Subject: Small trout reel for our light rods

Hello,

We sell light 7 ft trout rods and want our own reel to go with them: a single-action fly reel in the classic style, with an S-shaped crank outside the frame. We expect to sell 300 a year.

It is sold as the 2 3/4 inch size, so 70 mm across the frame, give or take 0.5 mm. To fit our reel case it may be 70 mm deep at most, handle included. To balance the rod we want 142 g, empty. It needs 30 cm³ of room for line, which is a 4-weight line with some backing. It goes on the trade's standard small reel seat, so the foot is 63.5 mm long and 12.7 mm wide, hollowed to 8.9 mm radius, with tongues sloping at 7.5° to tips 1 mm thick.

Line going out should meet a light, fixed resistance of 0.5 to 2 N, and winding in should feel lighter. Our customers like to hear a reel work. A dealer must be able to change it to the other winding hand without new parts. Tippet as fine as 0.15 mm must not slip out of the spool. The handle should not shake the rod when wound fast.

The leader breaks at 25 N. The reel also gets knocked: allow 50 N anywhere on the handle or frame. It is dunked in rivers, picks up grit and is put away wet. Owners should be able to oil it on the bank without tools.

We want black sides with bright metal edges that can be polished again after years of knocks, so no coating there that wears through.

You would make it in your own small machine shop. There is no money for dies or moulds, and one fitter puts the reels together by hand. Parts and labour should stay under 180 euros a reel.

Regards,
Tackle buyer

## Design

## What the brief loads and limits

- **Line:** 25 N at the spool's edge is 25 × 27.3 mm = 0.68 N·m. Held at a knob 27 mm out, that is 25 N, half the knock.
- **Knock:** 50 N on the handle or frame governs the strength.
- **Space:** 70 mm across must hold the bright edge, the frame's spacers and the spool, in that order inward.
- **Cost:** 180 euros and no tooling mean bar, tube and strip stock, with bought bushes and screws.

## Choices that set the layout

| Question | Taken | Alternative | Why it loses |
|---|---|---|---|
| Frame | two plates on five spacers | one-piece cage | a 70 × 35 mm aluminium bar weighs 364 g, nearly all to be cut away |
| Bright edge | separate nickel silver rims, 24 g the pair | aluminium rims, 7.5 g | bare aluminium dulls when put away wet; anodising wears through |
| Resistance | sprung pawl on a toothed wheel | friction disc | 0.6 N at 24 mm needs about 12 N on 8 mm radius pads at a friction of 0.15; it changes when wet and is silent |
| Line room | 16 mm barrel | 20 mm barrel | leaves about 30 cm³ below the flanges' beads, with no slack |
| Bearings | oil-filled bronze bushes | ball bearings | they cost more and need seals against grit |

## Fitting line into 70 mm

The rims measure 69.9 mm. The spacers stand on a 61.6 mm circle and the spool flanges are 54.6 mm across. Up to the 48 mm beads, the spool holds π × (24² − 8²) × 20.3 mm = 33 cm³.

Each flange runs 0.5 mm deep in a recess of its plate, with a radial gap of 0.12 mm. The shaft can move 0.02 mm sideways in its bushes, so the gap opens to 0.14 mm. Each recess is concentric with its own bush seat.

## Carrying a knock into the foot

The worst knock is along the rod on the far edge of a rim, 65 mm from the foot's spacers. One spacer would leave the foot to twist on friction. Two bars 10.2 mm apart each take 50 × 65 / 10.2 = 320 N at that plate, even if the pillars help nothing.

- Each bar has a 3.26 mm spigot in a reamed seat: 320 N / 5.2 mm² = 61 MPa in shear.
- The foot sits in a notch 1.05 mm deep. At the notch's end a bar sees 320 × 5.4 mm / 11.6 mm³ = 150 MPa, under the 200 MPa or so where soft 303 steel yields. A 3.3 mm pillar would see about 490 MPa and has no room for the foot screw's M2.5 thread, so the bars are 5.5 mm.
- The foot screw on the pulled side sees at least 320 N, or 94 MPa in M2.5. Where the bar pries over the notch's far end, it sees 320 × 18.1 / 6.3 = 920 N, or 270 MPa, under the 450 MPa where an A2-70 screw yields.
- On the bar that is pulled off the foot, the cross thread leaves a section modulus of only about 5 mm³. 320 N × 11.8 mm / 5 mm³ = 755 MPa would bend soft 303 for good, as would half of that if the other plate shared the load, so the bars are age-hardened 17-4PH stainless, which yields near 1170 MPa.

The other three spacers are 3.3 mm pillars with 4.8 mm collars.

## A click that tells out from in

The ratchet has 20 round teeth. The pawl can swing either way, and a flat spring presses on its back. Its two heels lie 5 mm and 3.6 mm to either side of the pivot. Outgoing line lifts the spring on the long heel by about 1.6 mm, against 1.8 N rising to about 3.6 N, or 4.3 N·mm a click. Twenty times a turn, that is 20 × 4.3 / 151 = 0.6 N at the full spool's 24 mm radius and 20 × 4.3 / 50 = 1.7 N at the barrel's 8 mm. Winding uses the short heel and lifts only 1.1 mm.

Two sizes follow from the 2 N limit. A 12 mm barrel would end at 20 × 4.3 / 38 = 2.3 N. Spring strip of 0.76 mm would sound louder, but takes 7.2 N·mm a click, or 2.9 N at the barrel. Stiffness goes with the cube of the thickness, so 0.64 mm strip brings that down to 7.2 × (0.64 / 0.76)³ = 4.3 N·mm.

The pawl's slot lets it back away 1.2 mm if the spool reverses with the nose on a tooth. Post and anchors are symmetric about one line, so turning pawl and spring over changes the hand.

## Crank, knob and balance

A sideways knock at the knob's end acts 20 mm above the crank. The arm is about 5 mm wide at its neck and 2.2 mm thick, so it sees 50 × 20 / 4.0 mm³ = 250 MPa, before the chamfers are counted. That is close to 6061's yield and about half of 7075's, so the crank is 7075.

A square of 4.5 mm drives the shaft. The centre screw only clamps, but a pull on the knob levers it: 50 × (27 + 3) / 3 = 500 N, or 148 MPa. Drawn nickel silver yields at about 250 MPa or more; soft stock won't do.

Knob, pin and collar weigh 5.0 g at 27 mm, or 135 g·mm. The counterweight gives 4.9 g × 25 mm = 122 g·mm.

## Materials and processes at 300 a year

| Pieces | Material | Process and what it asks |
|---|---|---|
| Plates | aluminium 6061 | turned on both sides, drilled and reamed, the front one's slanted oil hole started with an end mill; anodised black all over, which keeps the aluminium apart from rims, bushes and cap |
| Rims | nickel silver | turned from tube, pressed on, inner edge rolled into the plate's chamfer |
| Spool, foot | aluminium 6061 | turned; milled. Polished and anodised |
| Shaft, pillars, foot bars, click post, anchors | stainless 303, but 17-4PH for the bars | turned, the bars also age-hardened; equal shoulder lengths on the spacers |
| Ratchet, pawl | stainless 420, hardened | milled; gullets wider than the cutter |
| Click spring | spring-hard 301 strip | cut and formed; bends of four thicknesses or more |
| Crank | aluminium 7075 | milled from flat bar, square broached; must be clear anodised after polishing, as bare 7075 pits when put away wet |
| Oil cap, counterweight, crank collar and screw, knob collar and pin | nickel silver | turned and polished |
| Knob | acetal | turned and reamed from rod |

Bought: two sintered bushes, a shim, and all other screws.

## Putting it together

1. Press the rim onto the rear plate, and bush and anchors into it; roll the rim's edge in.
2. Fit pawl, post and its screw, then spring and oil cap.
3. Screw the foot to its bars. Seat bars and pillars in the rear plate and screw them down.
4. Press spool and ratchet onto the shaft, add the shim, and lower the set into the rear bush with the pawl's nose between two teeth.
5. Fit the front plate with its rim and bush. Set 0.1 mm end play by the choice of shim.
6. Build up the crank with knob and counterweight, and fix it with collar and screw.
7. On every screw above, put removable threadlocker before driving it.

## Check against the brief

| Target | Verdict |
|---|---|
| 70 ± 0.5 mm across | met, 69.9 mm |
| 70 mm deep | met, 62 mm from oil cap to knob |
| 142 g | **missed**: estimated at 169 g, to be weighed. Aluminium rims would save 17 g and still miss; the bright edge comes first. The buyer is asked: will 169 g do, or 152 g with bare aluminium rims that dull? |
| 30 cm³ | met, 33 cm³ below the beads |
| Standard foot | met, cut to the stated sizes: 63.5 × 12.7 mm, 8.9 mm radius, 7.5° tongues with 1 mm tips |
| 0.15 mm tippet | 0.14 mm with the shaft to one side; the 0.01 mm left for run-out is thin, to be tested. First add up the tolerances of recesses, spool, shaft and bushes, and narrow the 0.12 mm gap if they come to more |
| 0.5 to 2 N out, lighter in | about 0.6 N by the sum on a full spool and 1.7 N on a nearly empty one; less in; to be tested |
| Audible | to be tested; 20 clicks a turn |
| Other hand, no new parts | met, but the crank, front plate and spool must come off first |
| 25 N line, 50 N knock | line met, at half the knock; knock not fully shown: the threaded middle of the foot bars is the weak place, at 755 MPa of the 1170 MPa where they yield, before the thread's notch is counted. That notch has to be worked out, and repeated knocks are to be tested |
| No shaking | about nine tenths balanced; to be tested |
| Oiling without tools | met: the cap opens the rear bearing. The front bush would have only its own oil, so a 1.2 mm hole slants to it through the front boss, clear of the crank's hub. The porous bronze soaks the oil through to the shaft and keeps grit out |
| River water and grit | partly met: no seals; fine grit can enter through the 0.12 mm gaps round the flanges, and water leaves only slowly there. Drain holes would also let in coarse sand, which can jam the pawl, so the owner's leaflet calls for a yearly clean by a dealer, who opens the reel as for the other hand. This stays open until the buyer says whether such a clean will do; if not, the bearings and click need seals |
| Black sides, bright edges | met; the rims are uncoated |
| 300 a year, no dies or moulds | met, every made piece is cut or formed from stock |
| 180 euros | not costed: bought parts, stock and shop hours have to be added up before release; stock material, bushes and the simple check serve it |

Two more weak spots lie in the click. The resistance depends on how truly the spring is bent, so the fitter sets the bow by hand where needed. It also cannot be adjusted by the angler.

design.py (build123d, millimetres) builds the pieces and their assembly, and ends with product, the parts list, where each made piece names the folder of its shop programs. Its other words: bodies: what moves as one, the first standing still; joins: how the copies of a body hold; joints: a tree, each at 0 in the pose drawn; followers: pushed along until they touch; springs: their two ends; order: each copy with the way it comes from, and how far; show: about six seconds of the product at work; stands: false if it is held, hung or bolted down; mounted: what a wall, door or bench holds; bends: pressed aside as the other moves; carries: the load of its use; yearly: how many are made in a year; spec: the ratings, loads, sizes and flows of such a product.

FILE: design.py
"""Single-action trout fly reel with an S-crank and a click check that works both ways."""
from math import asin, atan2, cos, degrees, hypot, radians, sin, sqrt, tan

from build123d import *


# Frame
GAP = 22.4  # between the side plates
RIM_D, RIM_W, RIM_CROWN, RIM_EDGE_D, RIM_LIP_D = 69.9, 6.4, 3, 67.6, 66.4
RIM_GRIP, RIM_ROLL = 0.09, 0.3  # press fit on the plate, and the edge that is rolled in behind it
PLATE_D, PLATE_T, BOSS_D, BOSS_H, BOSS_R = 67.6, 4.5, 22.5, 1.6, 1.4
FLANGE_GAP, RECESS_DEPTH = 0.12, 1.1  # the gap round each flange is finer than a 5X tippet
POCKET_D, POCKET_DEPTH, HUB_D = 54, 3.3, 14  # lightens the front plate
CAVITY_DEPTH, PANEL_D, PANEL_H = 3.8, 55, 1.3  # the rear plate houses the click
PILLAR_R, PILLAR_ANGLES, BAR_ANGLE = 30.8, (90, 180, 270), 9.5
PILLAR_D, COLLAR_D, COLLAR_L = 3.3, 4.8, 1.3
SPIGOT_D, SPIGOT_L, SEAT_DEPTH = 3.3, 1.2, 1.4  # pillars and foot bars register in reamed seats of the plates
PILOT_D, PILOT_DEPTH = 3.1, 1.9  # drilled ahead of the reamer
EDGE = 0.2

# Screws and threads; a head is (diameter, height), a slot or key (width, depth).
# Every screw is locked with removable threadlocker, which is not drawn
M2, M2_5, M12 = (2, 0.4), (2.5, 0.45), (12, 0.5)  # diameter and pitch
M2_HOLE, M2_5_HOLE, TAP_DEPTH, RELIEF_W, RELIEF = 2.15, 2.7, 5, 1.1, 0.35
SCREW_L, SCREW_HEAD_D, SCREW_HEAD_H, SCREW_HEAD_R, SCREW_SLOT = 6, 3, 1.1, 0.4, (0.5, 0.55)  # spectacle screw M2 x 6
SCREW_SEAT_D, SCREW_SINK = 3.1, 1
STUD_L, SUNK_HEAD, SUNK_SLOT, SINK_D = 6, (4.7, 1.5), (0.6, 0.6), 5.5  # ISO 2009 M2.5 x 6
POST_SCREW_L, POST_SCREW_HEAD, POST_SINK_D = 4, (3.8, 1.2), 4.4  # ISO 2009 M2 x 4
FOOT_SCREW_L, FOOT_SCREW_HEAD, FOOT_SCREW_KEY = 8, (4.5, 2.5), (2, 1.4)  # ISO 4762 M2.5 x 8

# Foot
FOOT_L, FOOT_W, FOOT_TIP, FOOT_SEAT_R, FOOT_SLOPE = 63.5, 12.7, 1, 8.9, 7.5  # small AFFTA fly reel foot
FOOT_REACH = 41.5  # from the spool's axis to the rod
STEM_L, STEM_R, FOOT_GRIP, FOOT_WELL_D = 18, 3.2, 4, 5
BAR_D, BAR_FLAT = 5.5, 1.7  # the foot is let into a close notch in each bar

# Spool, shaft and bearings
SPOOL_D, SPOOL_W, LINE_W, FLANGE_EDGE, BEAD_D, BEAD_R = 54.6, 23.4, 20.6, 0.5, 48, 12
BARREL_D, BARREL_W, BARREL_R, SPOOL_BORE, SPOOL_WELL_D = 16, 20, 3.5, 7, 11
FRONT_JOURNAL, FRONT_BUSH_D, FRONT_BUSH_L = 6, 10, 6  # sintered bush, sold oversize for an H7 seat
REAR_JOURNAL, REAR_BUSH_D, REAR_BUSH_L = 5, 9, 5  # sintered bush, sold oversize for an H7 seat
LEDGE_D, LEDGE_T, LEAD_IN = 7, 0.6, 0.3  # each bush seats on a ledge, which takes the thrust
BUSH_PROUD = 0.2  # the rear bush stands above the cavity's floor, so the shim runs on bronze only
SHIM_D, SHIM_T, END_PLAY = 10, 0.3, 0.1  # the shim is chosen in steps of 0.1 to set the end play
SHAFT_HEAD_D, SHAFT_HEAD_T, SQUARE, RUNNING = 9, 1, 4.5, 0.04
PRESS, KNURL_L = 0.02, 4  # spool, ratchet and spring anchors are pressed on over knurls, which are drawn plain
CAP_D, CAP_H, CAP_DEPTH, CAP_DOME, NIPPLE_H = 14.5, 6.2, 4.6, 1, 3.6
OIL_HOLE_D, OIL_HOLE_AT, OIL_HOLE_TILT = 1.2, 7.5, 45  # opens beside the crank's hub and slants down to the front bush

# Click check: the teeth swing the pawl to either side, a heel lifts the spring, and the spring throws it back to the middle.
# Post and anchors lie symmetric about one line, so pawl and spring are turned over to wind with the other hand.
TEETH, RATCHET_D, TOOTH_R, GULLET_R, RATCHET_BORE = 20, 17.6, 0.4, 0.95, 6.5
PAWL_AT, PAWL_T, PAWL_NOSE, PAWL_R, PAWL_SWING = 15.7, 1.9, 7, 0.6, 25
PAWL_SLOT_W, PAWL_LIFT = 3.4, 1.2  # the pawl backs away along its slot when the spool reverses on a tooth's tip
PAWL_BACK, HEEL_OUT, HEEL_IN = 2.1, 5, 3.6  # the long heel checks outgoing line
POST_D, POST_L, POST_HEAD_D, POST_HEAD_H = 3.2, 2.1, 12, 0.7  # the head keeps both the pawl and the spring's leg down
ANCHOR_X, ANCHOR_Y, ANCHOR_D, ANCHOR_HEAD_D = 14, -16, 6.2, 8
SPRING_T, SPRING_W, SPRING_BOW_R, SPRING_PRELOAD = 0.64, 1.9, 11, 10  # the free bow is bent so many degrees further
SPRING_TIP, SPRING_HOOK, SPRING_TAIL = 7, 60, 3

# Crank
CRANK_T, CRANK_LIFT, CRANK_EDGE, CRANK_BLEND, CRANK_POSE = 2.2, 0.5, 0.4, 2, 44
KNOB_AT, WEIGHT_AT, ARM_W, ARM_SWEEP, EYE_LEAVE = 27, 25, 7.2, 42, 55
CRANK_HUB_D, EYE_D = 11.4, 11.6
WASHER_D, WASHER_T, WASHER_R, WASHER_STEP_D, WASHER_STEP_H = 10.6, 1.6, 0.6, 9.6, 0.8
DOME_D, DOME_H, DOME_RISE, DOME_SLOT = 7.8, 2, 1.3, (0.4, 1.2)
CUP_D, CUP_H, CUP_R, CUP_BORE, CUP_FLOOR = 12.2, 2, 0.7, 10.4, 0.8
KNOB_D, KNOB_L, FLARE_D, FLARE_L, FLARE_R, KNOB_DOME = 10, 17.7, 12.6, 6, 0.7, 0.8  # the flare before its edge is rounded
KNOB_BORE, KNOB_PLAY, KNOB_FLOAT = 4.5, 0.1, 0.4  # it still spins when warm and wet
PIN_HEAD_D, PIN_HEAD_H, PIN_DOME, PIN_SEAT, PIN_SLOT, PIN_POSE = 6.5, 1.6, 0.4, 1.7, (0.4, 0.8), 75
WEIGHT_D, WEIGHT_H, WEIGHT_BASE_D, WAIST_D, WEIGHT_DOME, WEIGHT_R = 13.8, 7.2, 11, 9.6, 2.4, 0.8  # the brim before it is rounded

# Places that follow; levels run along the spool's axis from the middle of the reel
HOLES = [Vector(PILLAR_R, 0).rotate(Axis.Z, a) for a in (*PILLAR_ANGLES, BAR_ANGLE, -BAR_ANGLE)]
BAR = HOLES[3]
RECESS_D = SPOOL_D + 2 * FLANGE_GAP
STEM_H = FOOT_REACH - BAR.X - BAR_FLAT
FLOOR, PANEL = GAP / 2 + CAVITY_DEPTH, PLATE_T + PANEL_H
CRANK_Z = GAP / 2 + PLATE_T + BOSS_H + CRANK_LIFT
FRONT_SEAT, REAR_SEAT = PLATE_T + BOSS_H - LEDGE_T, CAVITY_DEPTH - BUSH_PROUD + REAR_BUSH_L  # from the plates' inner faces
SHAFT_REAR, SHAFT_FRONT = -GAP / 2 - REAR_SEAT + EDGE, CRANK_Z + CRANK_T - EDGE
FRONT_SHOULDER = GAP / 2 + FRONT_SEAT - FRONT_BUSH_L - END_PLAY / 2
SPOOL_STOP = FRONT_SHOULDER - SHAFT_HEAD_T
RATCHET_Z = -FLOOR + BUSH_PROUD + SHIM_T + END_PLAY / 2
RATCHET_T = -SPOOL_W / 2 - RATCHET_Z
PIN_L = KNOB_L + KNOB_FLOAT - PIN_SEAT
PAWL = Vector(0, PAWL_AT)
HEEL = PAWL + Vector(HEEL_IN, PAWL_BACK + PAWL_R)
ANCHORS = [Vector(x, ANCHOR_Y) for x in (-ANCHOR_X, ANCHOR_X)]
BOW = Vector(SPRING_BOW_R - ANCHOR_X - ANCHOR_D / 2, HEEL.Y - SPRING_BOW_R)
POST_HOLE, *ANCHOR_HOLES = [Vector(p.X, -p.Y) for p in (PAWL, *ANCHORS)]  # seen from the rear plate's outside
TILT = degrees(asin(RIM_D / 2 / hypot(FOOT_REACH, FOOT_L / 2)) - atan2(FOOT_L / 2, FOOT_REACH))
UP = (Align.CENTER, Align.CENTER, Align.MIN)
DOWN = (Align.CENTER, Align.CENTER, Align.MAX)
FLIP = Rot(180, 0, 0)


def circles(part, d):
    """The circular edges of one diameter, from the lowest to the highest."""
    return part.edges().filter_by(GeomType.CIRCLE).filter_by(lambda e: abs(2 * e.radius - d) < 0.001).sort_by(Axis.Z)


def tapped_hole(d, pitch):
    """A blind thread from z = 0 downward, drilled two pitches deeper."""
    with BuildPart() as hole:
        Cylinder(d / 2, TAP_DEPTH, align=DOWN)
        Cylinder((d - pitch) / 2, TAP_DEPTH + 2 * pitch, align=DOWN)
    return hole.part


def domed_head(d, height, rise):
    with BuildPart() as head:
        with BuildSketch(Plane.XZ):
            with BuildLine():
                Polyline((0, height), (0, 0), (d / 2, 0), (d / 2, height - rise))
                TangentArc((0, height), (d / 2, height - rise), tangent=(1, 0))
            make_face()
        revolve()
    return head.part


def slotted(blank, width, depth):
    with BuildPart() as screw:
        add(blank)
        with Locations((0, 0, blank.bounding_box().max.Z - depth)):
            Box(2 * DOME_D, width, depth, align=UP, mode=Mode.SUBTRACT)
    return screw.part


def rim_band(*edge):
    with BuildPart() as rim:
        with BuildSketch(Plane.XZ):
            with BuildLine():
                inner, outer = (PLATE_D / 2 + RIM_ROLL, 0), (RIM_EDGE_D / 2, RIM_W)
                Polyline(inner, *edge, (PLATE_D / 2, PLATE_T), (RIM_LIP_D / 2, PLATE_T), (RIM_LIP_D / 2, RIM_W), outer)
                ThreePointArc(inner, (RIM_D / 2, RIM_CROWN), outer)
            make_face()
        revolve()
    return rim.part


def rim_blank():
    return rim_band((PLATE_D / 2 + RIM_ROLL, -1.5 * RIM_ROLL), (PLATE_D / 2, -1.5 * RIM_ROLL))


def make_rim():
    """A half-round band, pressed over a plate up to its lip; its inner edge is then rolled into the plate's chamfer."""
    return rim_band((PLATE_D / 2 - RIM_ROLL, 0), (PLATE_D / 2 - RIM_ROLL, RIM_ROLL), (PLATE_D / 2, 2 * RIM_ROLL))


def plate_disc(depth):
    """What both plates share: the rim's seat and the recess for a spool flange. The inner face is at z = 0."""
    with BuildPart() as disc:
        Cylinder((PLATE_D + RIM_GRIP) / 2, PLATE_T, align=UP)
        chamfer(circles(disc, PLATE_D + RIM_GRIP)[0], 2 * RIM_ROLL + RIM_GRIP / 2)
        chamfer(circles(disc, PLATE_D + RIM_GRIP)[-1], EDGE)
        Cylinder(RECESS_D / 2, depth, align=UP, mode=Mode.SUBTRACT)
    return disc.part


def frame_holes():
    """A spigot's seat on the inner face and a screw head's on the outer, at each pillar and foot bar."""
    with BuildPart() as holes:
        with Locations(*HOLES):
            for d, depth in ((SPIGOT_D, SEAT_DEPTH), (PILOT_D, PILOT_DEPTH), (M2_HOLE, PLATE_T)):
                Cylinder(d / 2, depth, align=UP)
            with Locations((0, 0, PLATE_T)):
                Cylinder(SCREW_SEAT_D / 2, SCREW_SINK, align=DOWN)
    return holes.part


def front_plate_blank():
    with BuildPart() as plate:
        add(plate_disc(RECESS_DEPTH))
        with Locations((0, 0, PLATE_T)):
            Cylinder(BOSS_D / 2, BOSS_H, align=UP)
        fillet(circles(plate, BOSS_D)[-1], BOSS_R)
        with Locations(FLIP):
            CounterBoreHole(LEDGE_D / 2, FRONT_BUSH_D / 2, FRONT_SEAT)
    return plate.part


def make_front_plate():
    with BuildPart() as plate:
        add(front_plate_blank())
        with BuildSketch():
            Circle(POCKET_D / 2)
            Circle(HUB_D / 2, mode=Mode.SUBTRACT)
        extrude(amount=POCKET_DEPTH, mode=Mode.SUBTRACT)
        with Locations(Pos(OIL_HOLE_AT, 0, PLATE_T + BOSS_H) * Rot(0, OIL_HOLE_TILT, 0)):
            Cylinder(OIL_HOLE_D / 2, FRONT_BUSH_D, mode=Mode.SUBTRACT)  # runs out in the bush's seat
        add(frame_holes(), mode=Mode.SUBTRACT)
    return plate.part


def rear_plate_blank():
    with BuildPart() as plate:
        add(plate_disc(CAVITY_DEPTH))
        with Locations((0, 0, PLATE_T)):
            Cone(PANEL_D / 2 + PANEL_H, PANEL_D / 2, PANEL_H, align=UP)
            Cylinder(M12[0] / 2 - RELIEF, PANEL_H + RELIEF_W, align=UP)
        with Locations((0, 0, PANEL + RELIEF_W)):
            Cylinder(M12[0] / 2, NIPPLE_H - RELIEF_W, align=UP)
        chamfer(circles(plate, M12[0])[-1], RELIEF)
        with Locations(FLIP):
            CounterBoreHole(LEDGE_D / 2, REAR_BUSH_D / 2, REAR_SEAT)
    return plate.part


def make_rear_plate():
    with BuildPart() as plate:
        add(rear_plate_blank())
        add(frame_holes(), mode=Mode.SUBTRACT)
        with Locations(*ANCHOR_HOLES):
            Hole(SPIGOT_D / 2)
        with Locations((POST_HOLE.X, POST_HOLE.Y, PANEL)):
            CounterSinkHole(M2_HOLE / 2, POST_SINK_D / 2, counter_sink_angle=90)
    return plate.part


def make_oil_cap():
    """Screws over the rear bearing, finger-tight."""
    with BuildPart() as cap:
        add(domed_head(CAP_D, CAP_H, CAP_DOME))  # the knurl on its edge is drawn plain
        chamfer(circles(cap, CAP_D)[0], EDGE)
        Cylinder(M12[0] / 2, CAP_DEPTH, align=UP, mode=Mode.SUBTRACT)
        with Locations((0, 0, CAP_DEPTH)):
            Cylinder(M12[0] / 2 + EDGE, RELIEF_W, align=DOWN, mode=Mode.SUBTRACT)
    return cap.part


def spigot():
    with BuildPart() as end:
        with Locations((0, 0, GAP / 2)):
            Cylinder((SPIGOT_D - RUNNING) / 2, SPIGOT_L, align=UP)
        chamfer(circles(end, SPIGOT_D - RUNNING)[-1], EDGE)
    return end.part


def make_pillar():
    with BuildPart() as pillar:
        with BuildSketch(Plane.XZ):
            neck = GAP / 2 - COLLAR_L - (COLLAR_D - PILLAR_D) / 2
            Polygon((0, 0), (PILLAR_D / 2, 0), (PILLAR_D / 2, neck), (COLLAR_D / 2, GAP / 2 - COLLAR_L),
                    (COLLAR_D / 2, GAP / 2), (0, GAP / 2), align=None)
        revolve()
        add(spigot())
        add(Pos(0, 0, GAP / 2 + SPIGOT_L) * tapped_hole(*M2), mode=Mode.SUBTRACT)
        mirror(about=Plane.XY)
    return pillar.part


def foot_bar_blank():
    with BuildPart() as bar:
        Cylinder(BAR_D / 2, GAP / 2, align=UP)
        chamfer(circles(bar, BAR_D)[-1], (BAR_D - COLLAR_D) / 2)
        add(spigot())
        add(Pos(0, 0, GAP / 2 + SPIGOT_L) * tapped_hole(*M2), mode=Mode.SUBTRACT)
        mirror(about=Plane.XY)
    return bar.part


def make_foot_bar():
    with BuildPart() as bar:
        add(foot_bar_blank())
        with Locations((BAR_FLAT + BAR_D / 2, 0, 0)):
            Box(BAR_D, BAR_D, FOOT_W + RUNNING, mode=Mode.SUBTRACT)
        with Locations(Plane.YZ):
            Hole(M2_5[0] / 2)
    return bar.part


def tongue_r(x):
    """Radius of the foot's conical back about the rod's axis."""
    return FOOT_SEAT_R + FOOT_TIP + (FOOT_L / 2 - x) * tan(radians(FOOT_SLOPE))


def make_foot():
    """The rod's axis is x; the stem rises toward the reel."""
    with BuildPart() as foot:
        with BuildSketch() as section:
            end, top = FOOT_L / 2 + 1, 2 * FOOT_SEAT_R + STEM_H
            Polygon((0, FOOT_SEAT_R), (end, FOOT_SEAT_R), (end, tongue_r(end)), (STEM_L / 2, tongue_r(STEM_L / 2)),
                    (STEM_L / 2, top), (0, top), align=None)
            fillet(section.vertices().group_by(Axis.X)[1].sort_by(Axis.Y)[0], STEM_R)
            mirror(about=Plane.YZ)
        revolve(axis=Axis.X, revolution_arc=180)
        with BuildSketch():
            SlotOverall(FOOT_L, FOOT_W)
        extrude(amount=FOOT_SEAT_R + STEM_H, mode=Mode.INTERSECT)
        with Locations((0, 0, FOOT_SEAT_R + STEM_H - FOOT_GRIP)), GridLocations(2 * BAR.Y, 0, 2, 1):
            Cylinder(FOOT_WELL_D / 2, STEM_H, align=DOWN, mode=Mode.SUBTRACT)
            Hole(M2_5_HOLE / 2)
    return foot.part


def make_spool():
    with BuildPart() as spool:
        with BuildSketch(Plane.XZ) as section:
            with BuildLine():
                edge, bead = (SPOOL_D / 2, SPOOL_W / 2 - FLANGE_EDGE), (BEAD_D / 2, LINE_W / 2)
                Polyline(bead, (BARREL_D / 2, BARREL_W / 2), (BARREL_D / 2, 0), (SPOOL_BORE / 2, 0),
                         (SPOOL_BORE / 2, SPOOL_W / 2), (SPOOL_D / 2, SPOOL_W / 2), edge)
                RadiusArc(bead, edge, -BEAD_R)
            make_face()
            fillet(section.vertices().sort_by_distance((BARREL_D / 2, BARREL_W / 2))[0], BARREL_R)
        revolve()
        mirror(about=Plane.XY)
        with Locations((0, 0, SPOOL_STOP)):
            Cylinder(SPOOL_WELL_D / 2, SPOOL_W, align=UP, mode=Mode.SUBTRACT)
        chamfer(circles(spool, SPOOL_BORE)[-1], LEAD_IN)
    return spool.part


def shaft_blank():
    """The spool and then the ratchet are pressed on from the rear, up to the head that runs against the front bush."""
    steps = [(REAR_JOURNAL - RUNNING, SHAFT_REAR, RATCHET_Z + LEAD_IN),
             (RATCHET_BORE + PRESS, RATCHET_Z + LEAD_IN, -SPOOL_W / 2),
             (SPOOL_BORE + PRESS, -SPOOL_W / 2, SPOOL_STOP),
             (SHAFT_HEAD_D, SPOOL_STOP, FRONT_SHOULDER),
             (FRONT_JOURNAL - RUNNING, FRONT_SHOULDER, SHAFT_FRONT)]
    with BuildPart() as shaft:
        for d, low, high in steps:
            with Locations((0, 0, low)):
                Cylinder(d / 2, high - low, align=UP)
        rings = [circles(shaft, step[0]) for step in steps]
        chamfer([ring[0] for ring in rings[:2]] + [ring[-1] for ring in rings[3:]], EDGE)
    return shaft.part


def make_shaft():
    with BuildPart() as shaft:
        add(shaft_blank())
        with BuildSketch(Plane.XY.offset(CRANK_Z)):
            Circle(FRONT_JOURNAL)
            Rectangle(SQUARE - RUNNING, SQUARE - RUNNING, mode=Mode.SUBTRACT)
        extrude(amount=CRANK_T, mode=Mode.SUBTRACT)
        add(Pos(0, 0, SHAFT_FRONT) * tapped_hole(*M2_5), mode=Mode.SUBTRACT)
    return shaft.part


def tooth_ends(offset=0.0):
    """Where a gullet on x begins, where it runs into the next tooth, and where that ends, clockwise."""
    tip = Vector(RATCHET_D / 2 - TOOTH_R, 0).rotate(Axis.Z, 180 / TEETH)
    gullet = Vector(tip.X + sqrt((TOOTH_R + GULLET_R) ** 2 - tip.Y ** 2), 0)
    start = tip + (gullet - tip).normalized() * (TOOTH_R + offset)
    return start, Vector(start.X, -start.Y), start.rotate(Axis.Z, -360 / TEETH)


def make_ratchet():
    with BuildPart() as ratchet:
        with BuildSketch():
            with BuildLine():
                for n in range(TEETH):
                    start, middle, end = (p.rotate(Axis.Z, 360 * n / TEETH) for p in tooth_ends())
                    RadiusArc(start, middle, -GULLET_R)
                    RadiusArc(middle, end, TOOTH_R)
            make_face()
        extrude(amount=RATCHET_T)
        Hole(RATCHET_BORE / 2)
    return ratchet.part


def pawl_outline():
    with BuildSketch() as outline:
        Polygon((0, -PAWL_NOSE), (HEEL_IN, PAWL_BACK), (-HEEL_OUT, PAWL_BACK), align=None)
        offset(amount=PAWL_R)
    return outline.sketch


def make_pawl():
    with BuildPart() as pawl:
        with BuildSketch():
            add(pawl_outline())
            with Locations((0, -PAWL_LIFT / 2)):
                SlotCenterToCenter(PAWL_LIFT, PAWL_SLOT_W, rotation=90, mode=Mode.SUBTRACT)
        extrude(amount=PAWL_T)
    return pawl.part


def headed_post(journal, head):
    """Its shoulder stands on the cavity's floor, at z = 0."""
    with BuildPart() as post:
        Cylinder(journal / 2, POST_L, align=UP)
        with Locations((0, 0, POST_L)):
            Cylinder(head / 2, POST_HEAD_H, align=UP)
    return post.part


def make_click_post():
    """Held by a screw from outside the rear plate, so that the pawl can be renewed or turned over."""
    with BuildPart() as post:
        add(headed_post(POST_D, POST_HEAD_D))
        Hole(M2[0] / 2)
    return post.part


def make_spring_anchor():
    with BuildPart() as anchor:
        add(headed_post(ANCHOR_D, ANCHOR_HEAD_D))
        Cylinder((SPIGOT_D + PRESS) / 2, PANEL - CAVITY_DEPTH, align=DOWN)
        chamfer(circles(anchor, SPIGOT_D + PRESS)[0], EDGE)
    return anchor.part

def spring_line():
    """The middle of the strip, from the tip of the leg on the pawl's back to the tail."""
    with BuildLine() as line:
        bow = CenterArc(BOW, SPRING_BOW_R + SPRING_T / 2, 90, 90)
        near = CenterArc(ANCHORS[0], (ANCHOR_D + SPRING_T) / 2, 180, 90)
        far = CenterArc(ANCHORS[1], (ANCHOR_D + SPRING_T) / 2, 270, SPRING_HOOK)
        Line((SPRING_TIP, (bow @ 0).Y), bow @ 0)
        Line(bow @ 1, near @ 0)
        Line(near @ 1, far @ 0)
        Line(far @ 1, far @ 1 + (far % 1) * SPRING_TAIL)
    return line.line


def make_click_spring():
    """A bow of strip round the ratchet: its leg presses on the pawl's back, and its base is sprung over both anchors, under their heads."""
    with BuildPart() as spring:
        with BuildSketch():
            trace(spring_line(), line_width=SPRING_T)
        extrude(amount=SPRING_W)
    return spring.part


def crank_outline():
    with BuildSketch() as outline:
        for reach, turn in ((WEIGHT_AT, 0), (KNOB_AT, 180)):
            with BuildLine(mode=Mode.PRIVATE) as arm:
                root = Vector(0, ARM_W / 2).rotate(Axis.Z, ARM_SWEEP)
                eye = CenterArc((reach, 0), EYE_D / 2, EYE_LEAVE + 90, 270)
                TangentArc(eye @ 1, root, tangent=eye % 1)
                Line(root, -root)
                TangentArc(-root, eye @ 0, tangent=root.rotate(Axis.Z, -90))
            make_face(arm.line.rotate(Axis.Z, turn).edges())
        Circle(CRANK_HUB_D / 2)
        fillet(outline.vertices().filter_by(lambda v: -KNOB_AT < v.X < WEIGHT_AT), CRANK_BLEND)
    return outline.sketch

def make_crank():
    with BuildPart() as crank:
        extrude(crank_outline(), amount=CRANK_T)
        chamfer(crank.edges().group_by(Axis.Z)[-1], CRANK_EDGE)
        Box(SQUARE, SQUARE, 3 * CRANK_T, mode=Mode.SUBTRACT)
        with Locations(Pos(WEIGHT_AT, 0) * FLIP, Pos(-KNOB_AT, 0) * FLIP):
            CounterSinkHole(M2_5_HOLE / 2, SINK_D / 2, counter_sink_angle=90)
    return crank.part


def make_crank_collar():
    with BuildPart() as collar:
        Cylinder(WASHER_D / 2, WASHER_T - WASHER_STEP_H, align=UP)
        Cylinder(WASHER_STEP_D / 2, WASHER_T, align=UP)
        fillet(circles(collar, WASHER_STEP_D)[-1], WASHER_R)
        Hole(M2_5_HOLE / 2)
    return collar.part


def crank_screw_blank():
    with BuildPart() as screw:
        add(domed_head(DOME_D, DOME_H, DOME_RISE))
        Cylinder(M2_5[0] / 2, STUD_L, align=DOWN)
        chamfer(circles(screw, M2_5[0])[0], RELIEF)
    return screw.part


def make_crank_screw():
    return slotted(crank_screw_blank(), *DOME_SLOT)


def make_knob_collar():
    with BuildPart() as cup:
        Cylinder(CUP_D / 2, CUP_H, align=UP)
        fillet(circles(cup, CUP_D)[-1], CUP_R)
        with Locations((0, 0, CUP_H)):
            CounterBoreHole(M2_5_HOLE / 2, CUP_BORE / 2, CUP_H - CUP_FLOOR)
    return cup.part


def make_knob():
    with BuildPart() as knob:
        with BuildSketch(Plane.XZ) as section:
            with BuildLine():
                brim, neck = (FLARE_D / 2, KNOB_L - KNOB_DOME), (KNOB_D / 2, KNOB_L - FLARE_L)
                Polyline((0, KNOB_L), (0, 0), (KNOB_D / 2, 0), neck)
                TangentArc(neck, brim, tangent=(0, 1))
                TangentArc((0, KNOB_L), brim, tangent=(1, 0))
            make_face()
            fillet(section.vertices().sort_by(Axis.X)[-1], FLARE_R)
        revolve()
        with Locations((0, 0, KNOB_L)):
            CounterBoreHole(KNOB_BORE / 2, PIN_HEAD_D / 2 + KNOB_PLAY, PIN_SEAT)
    return knob.part


def knob_pin_blank():
    with BuildPart() as pin:
        Cylinder((KNOB_BORE - KNOB_PLAY) / 2, PIN_L, align=UP)
        add(Pos(0, 0, PIN_L) * domed_head(PIN_HEAD_D, PIN_HEAD_H, PIN_DOME))
        add(FLIP * tapped_hole(*M2_5), mode=Mode.SUBTRACT)
    return pin.part


def make_knob_pin():
    """Drawn down onto the collar from behind the crank; it is longer than the knob's bore, so the knob spins."""
    return slotted(knob_pin_blank(), *PIN_SLOT)


def make_counterweight():
    with BuildPart() as weight:
        with BuildSketch(Plane.XZ) as section:
            with BuildLine():
                base, brim = (WEIGHT_BASE_D / 2, 2 * EDGE), (WEIGHT_D / 2, WEIGHT_H - WEIGHT_DOME)
                Polyline((0, WEIGHT_H), (0, 0), (WEIGHT_BASE_D / 2, 0), base)
                ThreePointArc(base, (WAIST_D / 2, brim[1] / 2), brim)
                TangentArc((0, WEIGHT_H), brim, tangent=(1, 0))
            make_face()
            fillet(section.vertices().sort_by(Axis.X)[-1], WEIGHT_R)
        revolve()
        add(FLIP * tapped_hole(*M2_5), mode=Mode.SUBTRACT)
    return weight.part


def bush(bore, d, length):
    with BuildPart() as ring:
        Cylinder(d / 2, length, align=UP)
        Hole(bore / 2)
        chamfer(ring.edges().filter_by(GeomType.CIRCLE), LEAD_IN)
    return ring.part


def make_front_bush():
    return bush(FRONT_JOURNAL, FRONT_BUSH_D, FRONT_BUSH_L)


def make_rear_bush():
    return bush(REAR_JOURNAL, REAR_BUSH_D, REAR_BUSH_L)


def make_shim():
    with BuildPart() as shim:
        Cylinder(SHIM_D / 2, SHIM_T, align=UP)
        Hole(REAR_JOURNAL / 2)
    return shim.part


def make_frame_screw():
    with BuildPart() as screw:
        Cylinder(SCREW_HEAD_D / 2, SCREW_HEAD_H, align=UP)
        fillet(circles(screw, SCREW_HEAD_D)[-1], SCREW_HEAD_R)
        Cylinder(M2[0] / 2, SCREW_L, align=DOWN)
    return slotted(screw.part, *SCREW_SLOT)


def countersunk(d, length, head, slot):
    with BuildPart() as screw:
        Cylinder(head[0] / 2, head[1], align=DOWN)
        chamfer(circles(screw, head[0])[0], (head[0] - d) / 2)
        Cylinder(d / 2, length, align=DOWN)
    return slotted(screw.part, *slot)


def make_countersunk_screw():
    return countersunk(M2_5[0], STUD_L, SUNK_HEAD, SUNK_SLOT)


def make_post_screw():
    return countersunk(M2[0], POST_SCREW_L, POST_SCREW_HEAD, SCREW_SLOT)


def make_foot_screw():
    with BuildPart() as screw:
        Cylinder(FOOT_SCREW_HEAD[0] / 2, FOOT_SCREW_HEAD[1], align=UP)
        Cylinder(M2_5[0] / 2, FOOT_SCREW_L, align=DOWN)
        with BuildSketch(Plane.XY.offset(FOOT_SCREW_HEAD[1])):
            RegularPolygon(FOOT_SCREW_KEY[0] / 2, 6, major_radius=False)
        extrude(amount=-FOOT_SCREW_KEY[1], mode=Mode.SUBTRACT)
    return screw.part


# The reel's own frame: z along the spool's axis toward the crank, x toward the foot
REEL = Location(Plane((0, 0, RIM_D / 2), x_dir=(0, cos(radians(TILT)), -sin(radians(TILT))), z_dir=(1, 0, 0)))
FRONT, REAR = REEL * Pos(0, 0, GAP / 2), REEL * FLIP * Pos(0, 0, GAP / 2)
CLICK = REEL * Pos(0, 0, -FLOOR)
FOOT = REEL * Location(Plane((FOOT_REACH + FOOT_SEAT_R, 0, 0), x_dir=(0, 1, 0), z_dir=(-1, 0, 0)))
ROTOR = REEL * Rot(0, 0, CRANK_POSE)
CRANK = ROTOR * Pos(0, 0, CRANK_Z)
KNOB = CRANK * Pos(-KNOB_AT, 0, CRANK_T + CUP_FLOOR)

if __name__ == "__main__":
    rim, pillar, bar, anchor = make_rim(), make_pillar(), make_foot_bar(), make_spring_anchor()
    screw, foot_screw, sunk_screw = make_frame_screw(), make_foot_screw(), make_countersunk_screw()
    assembly = Compound(children=[
        REAR * make_rear_plate(),  # Rear plate-1
        FRONT * make_front_plate(),  # Front plate-1
        *[side * rim for side in (REAR, FRONT)],  # Rim
        REAR * Pos(0, 0, REAR_SEAT - REAR_BUSH_L) * make_rear_bush(),  # Rear bush-1
        FRONT * Pos(0, 0, FRONT_SEAT - FRONT_BUSH_L) * make_front_bush(),  # Front bush-1
        CLICK * Pos(0, 0, BUSH_PROUD) * make_shim(),  # Shim-1
        REAR * Pos(0, 0, PANEL) * make_oil_cap(),  # Oil cap-1
        *[REEL * Pos(p) * pillar for p in HOLES[:3]],  # Pillar
        *[REEL * Pos(p) * bar for p in HOLES[3:]],  # Foot bar
        *[side * Pos(p.X, p.Y, PLATE_T - SCREW_SINK) * screw for side in (REAR, FRONT) for p in HOLES],  # Frame screw
        FOOT * make_foot(),  # Foot-1
        *[FOOT * Pos(p.Y, 0, FOOT_SEAT_R + STEM_H - FOOT_GRIP) * FLIP * foot_screw for p in HOLES[3:]],  # Foot screw
        CLICK * Pos(PAWL.X, PAWL.Y, (POST_L - PAWL_T) / 2) * make_pawl(),  # Pawl-1
        CLICK * Pos(PAWL) * make_click_post(),  # Click post-1
        REAR * Pos(POST_HOLE.X, POST_HOLE.Y, PANEL) * make_post_screw(),  # Post screw-1
        *[CLICK * Pos(p) * anchor for p in ANCHORS],  # Spring anchor
        CLICK * Pos(0, 0, (POST_L - SPRING_W) / 2) * make_click_spring(),  # Click spring-1
        ROTOR * make_shaft(),  # Shaft-1
        ROTOR * make_spool(),  # Spool-1
        REEL * Pos(0, 0, RATCHET_Z) * make_ratchet(),  # Ratchet-1
        CRANK * make_crank(),  # Crank-1
        CRANK * Pos(0, 0, CRANK_T) * make_crank_collar(),  # Crank collar-1
        CRANK * Pos(0, 0, CRANK_T + WASHER_T) * Rot(0, 0, TILT - CRANK_POSE) * make_crank_screw(),  # Crank screw-1
        CRANK * Pos(WEIGHT_AT, 0, CRANK_T) * make_counterweight(),  # Counterweight-1
        CRANK * Pos(-KNOB_AT, 0, CRANK_T) * make_knob_collar(),  # Knob collar-1
        KNOB * Rot(0, 0, PIN_POSE) * make_knob_pin(),  # Knob pin-1
        KNOB * Pos(0, 0, KNOB_FLOAT / 2) * make_knob(),  # Knob-1
        *[CRANK * Pos(x, 0) * FLIP * sunk_screw for x in (WEIGHT_AT, -KNOB_AT)],  # Countersunk screw
    ])


def at(place, *point):
    return list((place * Pos(*point)).position)


def copies(name, first, last):
    return [f"{name}-{n}" for n in range(first, last + 1)]


def thread(size, start, end, male=False):
    return {"male": male, "d": size[0], "pitch": size[1], "from": [0, 0, start], "to": [0, 0, end]}


ALUMINIUM, HARD_ALUMINIUM, STAINLESS, ACETAL = "aluminium 6061-T6", "aluminium 7075-T6", "stainless steel 303", "acetal (POM)"
NICKEL_SILVER, HARD_STAINLESS, BRIGHT = "nickel silver", "stainless steel 420", "#dccfae polished nickel silver"
AGED_STAINLESS = "stainless steel 17-4PH, aged to H900"
MADE = {
    "Rear plate": (ALUMINIUM, "black anodised", thread(M12, PANEL + RELIEF_W, PANEL + NIPPLE_H, True)),
    "Front plate": (ALUMINIUM, "black anodised"),
    "Rim": (NICKEL_SILVER, BRIGHT),
    "Oil cap": (NICKEL_SILVER, BRIGHT, thread(M12, 0, CAP_DEPTH - RELIEF_W)),
    "Pillar": (STAINLESS, "polished stainless steel"),
    "Foot bar": (AGED_STAINLESS, "polished stainless steel"),
    "Foot": (ALUMINIUM, "polished aluminium"),
    "Pawl": (HARD_STAINLESS, "stainless steel"),
    "Click post": (STAINLESS, "stainless steel"),
    "Spring anchor": (STAINLESS, "stainless steel"),
    "Click spring": ("stainless spring steel 301", "stainless steel"),
    "Shaft": (STAINLESS, "stainless steel", thread(M2_5, SHAFT_FRONT, SHAFT_FRONT - TAP_DEPTH)),
    "Spool": (ALUMINIUM, "polished aluminium"),
    "Ratchet": (HARD_STAINLESS, "stainless steel"),
    "Crank": (HARD_ALUMINIUM, "polished aluminium"),
    "Crank collar": (NICKEL_SILVER, BRIGHT),
    "Crank screw": (NICKEL_SILVER, BRIGHT, thread(M2_5, -RELIEF_W, -STUD_L, True)),
    "Counterweight": (NICKEL_SILVER, BRIGHT),
    "Knob collar": (NICKEL_SILVER, BRIGHT),
    "Knob pin": (NICKEL_SILVER, BRIGHT),
    "Knob": (ACETAL, "black plastic"),
}
PIECES = {name: {"folder": name.lower().replace(" ", "_"), "material": material, "finish": finish, "threads": threads}
          for name, (material, finish, *threads) in MADE.items()}
PIECES["Click spring"]["flexible"] = True
PIECES["Rim"]["set"] = True
A2 = {"material": "stainless steel 304", "finish": "stainless steel"}
SINTERED = {"material": "sintered bronze SINT-A50, oil-soaked", "finish": "bronze, brass-coloured"}
X, BACK = [1, 0, 0], [-1, 0, 0]
TO_FOOT, ALONG_ROD = list(Plane(REEL).x_dir), list(Plane(REEL).y_dir)
LINE_PULL, HAND = 25, 50  # newtons: the tippet breaks; full force of thumb and finger, or a knock

product = {
    "name": "Single-action fly reel",
    "yearly": 300,
    "pieces": {
        **PIECES,
        "Frame screw": {"bought": "spectacle screw M2 x 6, head 3, slotted, stainless", **A2, "grams": 0.17,
                        "threads": [thread(M2, 0, -SCREW_L, True)]},
        "Foot screw": {"bought": "ISO4762 M2.5x8", **A2},
        "Post screw": {"bought": "slotted countersunk screw M2 x 4, ISO 2009, stainless", **A2, "grams": 0.13,
                       "threads": [thread(M2, -POST_SCREW_HEAD[1], -POST_SCREW_L, True)]},
        "Countersunk screw": {"bought": "slotted countersunk screw M2.5 x 6, ISO 2009, stainless", **A2, "grams": 0.29,
                              "threads": [thread(M2_5, -SUNK_HEAD[1], -STUD_L, True)]},
        "Shim": {"bought": "shim ring 5 x 10 x 0.3, stainless, DIN 988", **A2, "grams": 0.14},
        "Front bush": {"bought": "sintered bronze bush 6 x 10 x 6", **SINTERED, "grams": 1.99},
        "Rear bush": {"bought": "sintered bronze bush 5 x 9 x 5", **SINTERED, "grams": 1.45}},
    "bodies": {
        "frame": ["Rear plate-1", "Front plate-1", "Foot-1"],
        "spool": ["Shaft-1", "Spool-1", "Ratchet-1", "Crank-1", "Crank collar-1", "Crank screw-1", "Counterweight-1",
                  "Knob collar-1", "Knob pin-1", *copies("Countersunk screw", 1, 2)],
        "knob": ["Knob-1"],
        "pawl": ["Pawl-1"]},
    "joins": [*[[piece, "Rear plate-1", "press"] for piece in ("Rim-1", "Rear bush-1", *copies("Spring anchor", 1, 2))],
              *[[piece, "Front plate-1", "press"] for piece in ("Rim-2", "Front bush-1")],
              ["Rim-1", "Rear plate-1", "stake"], ["Rim-2", "Front plate-1", "stake"],
              *[[piece, "Shaft-1", "press"] for piece in ("Spool-1", "Ratchet-1")]],
    "joints": [
        {"name": "wind", "type": "hinge", "on": "frame", "moves": "spool", "at": at(REEL, 0, 0, 0), "axis": BACK},
        {"name": "knob", "type": "hinge", "on": "spool", "moves": "knob", "at": at(KNOB, 0, 0, 0), "axis": X},
        {"name": "click", "type": "hinge", "on": "frame", "moves": "pawl", "at": at(CLICK, PAWL), "axis": X, "range": [-PAWL_SWING, PAWL_SWING]}],
    "followers": [{"joint": "click", "between": ["Pawl-1", "Ratchet-1"], "toward": -1}],
    "bends": [["Click spring-1", "Pawl-1"]],
    "springs": [{"copy": "Click spring-1", "from": ["frame", at(CLICK, ANCHOR_X, ANCHOR_Y - ANCHOR_D / 2, POST_L / 2)],
                 "to": ["pawl", at(CLICK, HEEL.X, HEEL.Y, POST_L / 2)]}],
    "order": [
        {"put": ["Rear plate-1"]},
        {"put": ["Rim-1"], "from": BACK, "travel": 12},
        {"put": ["Rear bush-1"], "from": X, "travel": 12},
        {"put": copies("Spring anchor", 1, 2), "from": X, "travel": 10},
        {"put": ["Pawl-1"], "from": X, "travel": 10},
        {"put": ["Click post-1"], "from": X, "travel": 10},
        {"put": ["Post screw-1"], "from": BACK, "travel": 10},
        {"put": ["Click spring-1"], "from": X, "travel": 10},
        {"put": ["Oil cap-1"], "from": BACK, "travel": 10},
        {"group": "foot", "steps": [
            {"put": ["Foot-1"]},
            {"put": copies("Foot bar", 1, 2), "from": [-v for v in TO_FOOT], "travel": 10},
            {"put": copies("Foot screw", 1, 2), "from": TO_FOOT, "travel": 20}]},
        {"put": ["@foot", *copies("Pillar", 1, 3)], "from": X, "travel": 15},
        {"put": copies("Frame screw", 1, 5), "from": BACK, "travel": 15},
        {"group": "spool", "steps": [
            {"put": ["Shaft-1"]},
            {"put": ["Spool-1"], "from": BACK, "travel": 35},
            {"put": ["Ratchet-1"], "from": BACK, "travel": 12},
            {"put": ["Shim-1"], "from": BACK, "travel": 8}]},
        {"put": ["@spool"], "from": X, "travel": 35},
        {"group": "front", "steps": [
            {"put": ["Front plate-1"]},
            {"put": ["Rim-2"], "from": X, "travel": 12},
            {"put": ["Front bush-1"], "from": BACK, "travel": 12}]},
        {"put": ["@front"], "from": X, "travel": 15},
        {"put": copies("Frame screw", 6, 10), "from": X, "travel": 15},
        {"group": "crank", "steps": [
            {"put": ["Crank-1"]},
            {"put": ["Knob collar-1", "Counterweight-1"], "from": X, "travel": 10},
            {"put": ["Knob-1"], "from": X, "travel": 10},
            {"put": ["Knob pin-1"], "from": X, "travel": 22},
            {"put": copies("Countersunk screw", 1, 2), "from": BACK, "travel": 10}]},
        {"put": ["@crank"], "from": X, "travel": 10},
        {"put": ["Crank collar-1"], "from": X, "travel": 10},
        {"put": ["Crank screw-1"], "from": X, "travel": 12}],
    "show": [{"move": {"wind": 1080, "knob": 1080}, "seconds": 6, "steady": True}],
    "carries": [{"on": ["Spool-1"], "newtons": LINE_PULL, "way": ALONG_ROD}],
    "stands": False, "mounted": ["Foot-1"],  # in use a rod's reel seat clamps the foot
    "spec": {"grams": 142, "loads": [
        {"joint": "wind", "newton_metres": LINE_PULL * SPOOL_D / 2000},
        *[{"on": piece, "newtons": HAND, "way": way} for piece in ("Knob-1", "Rim-2") for way in (X, ALONG_ROD)]]},
}
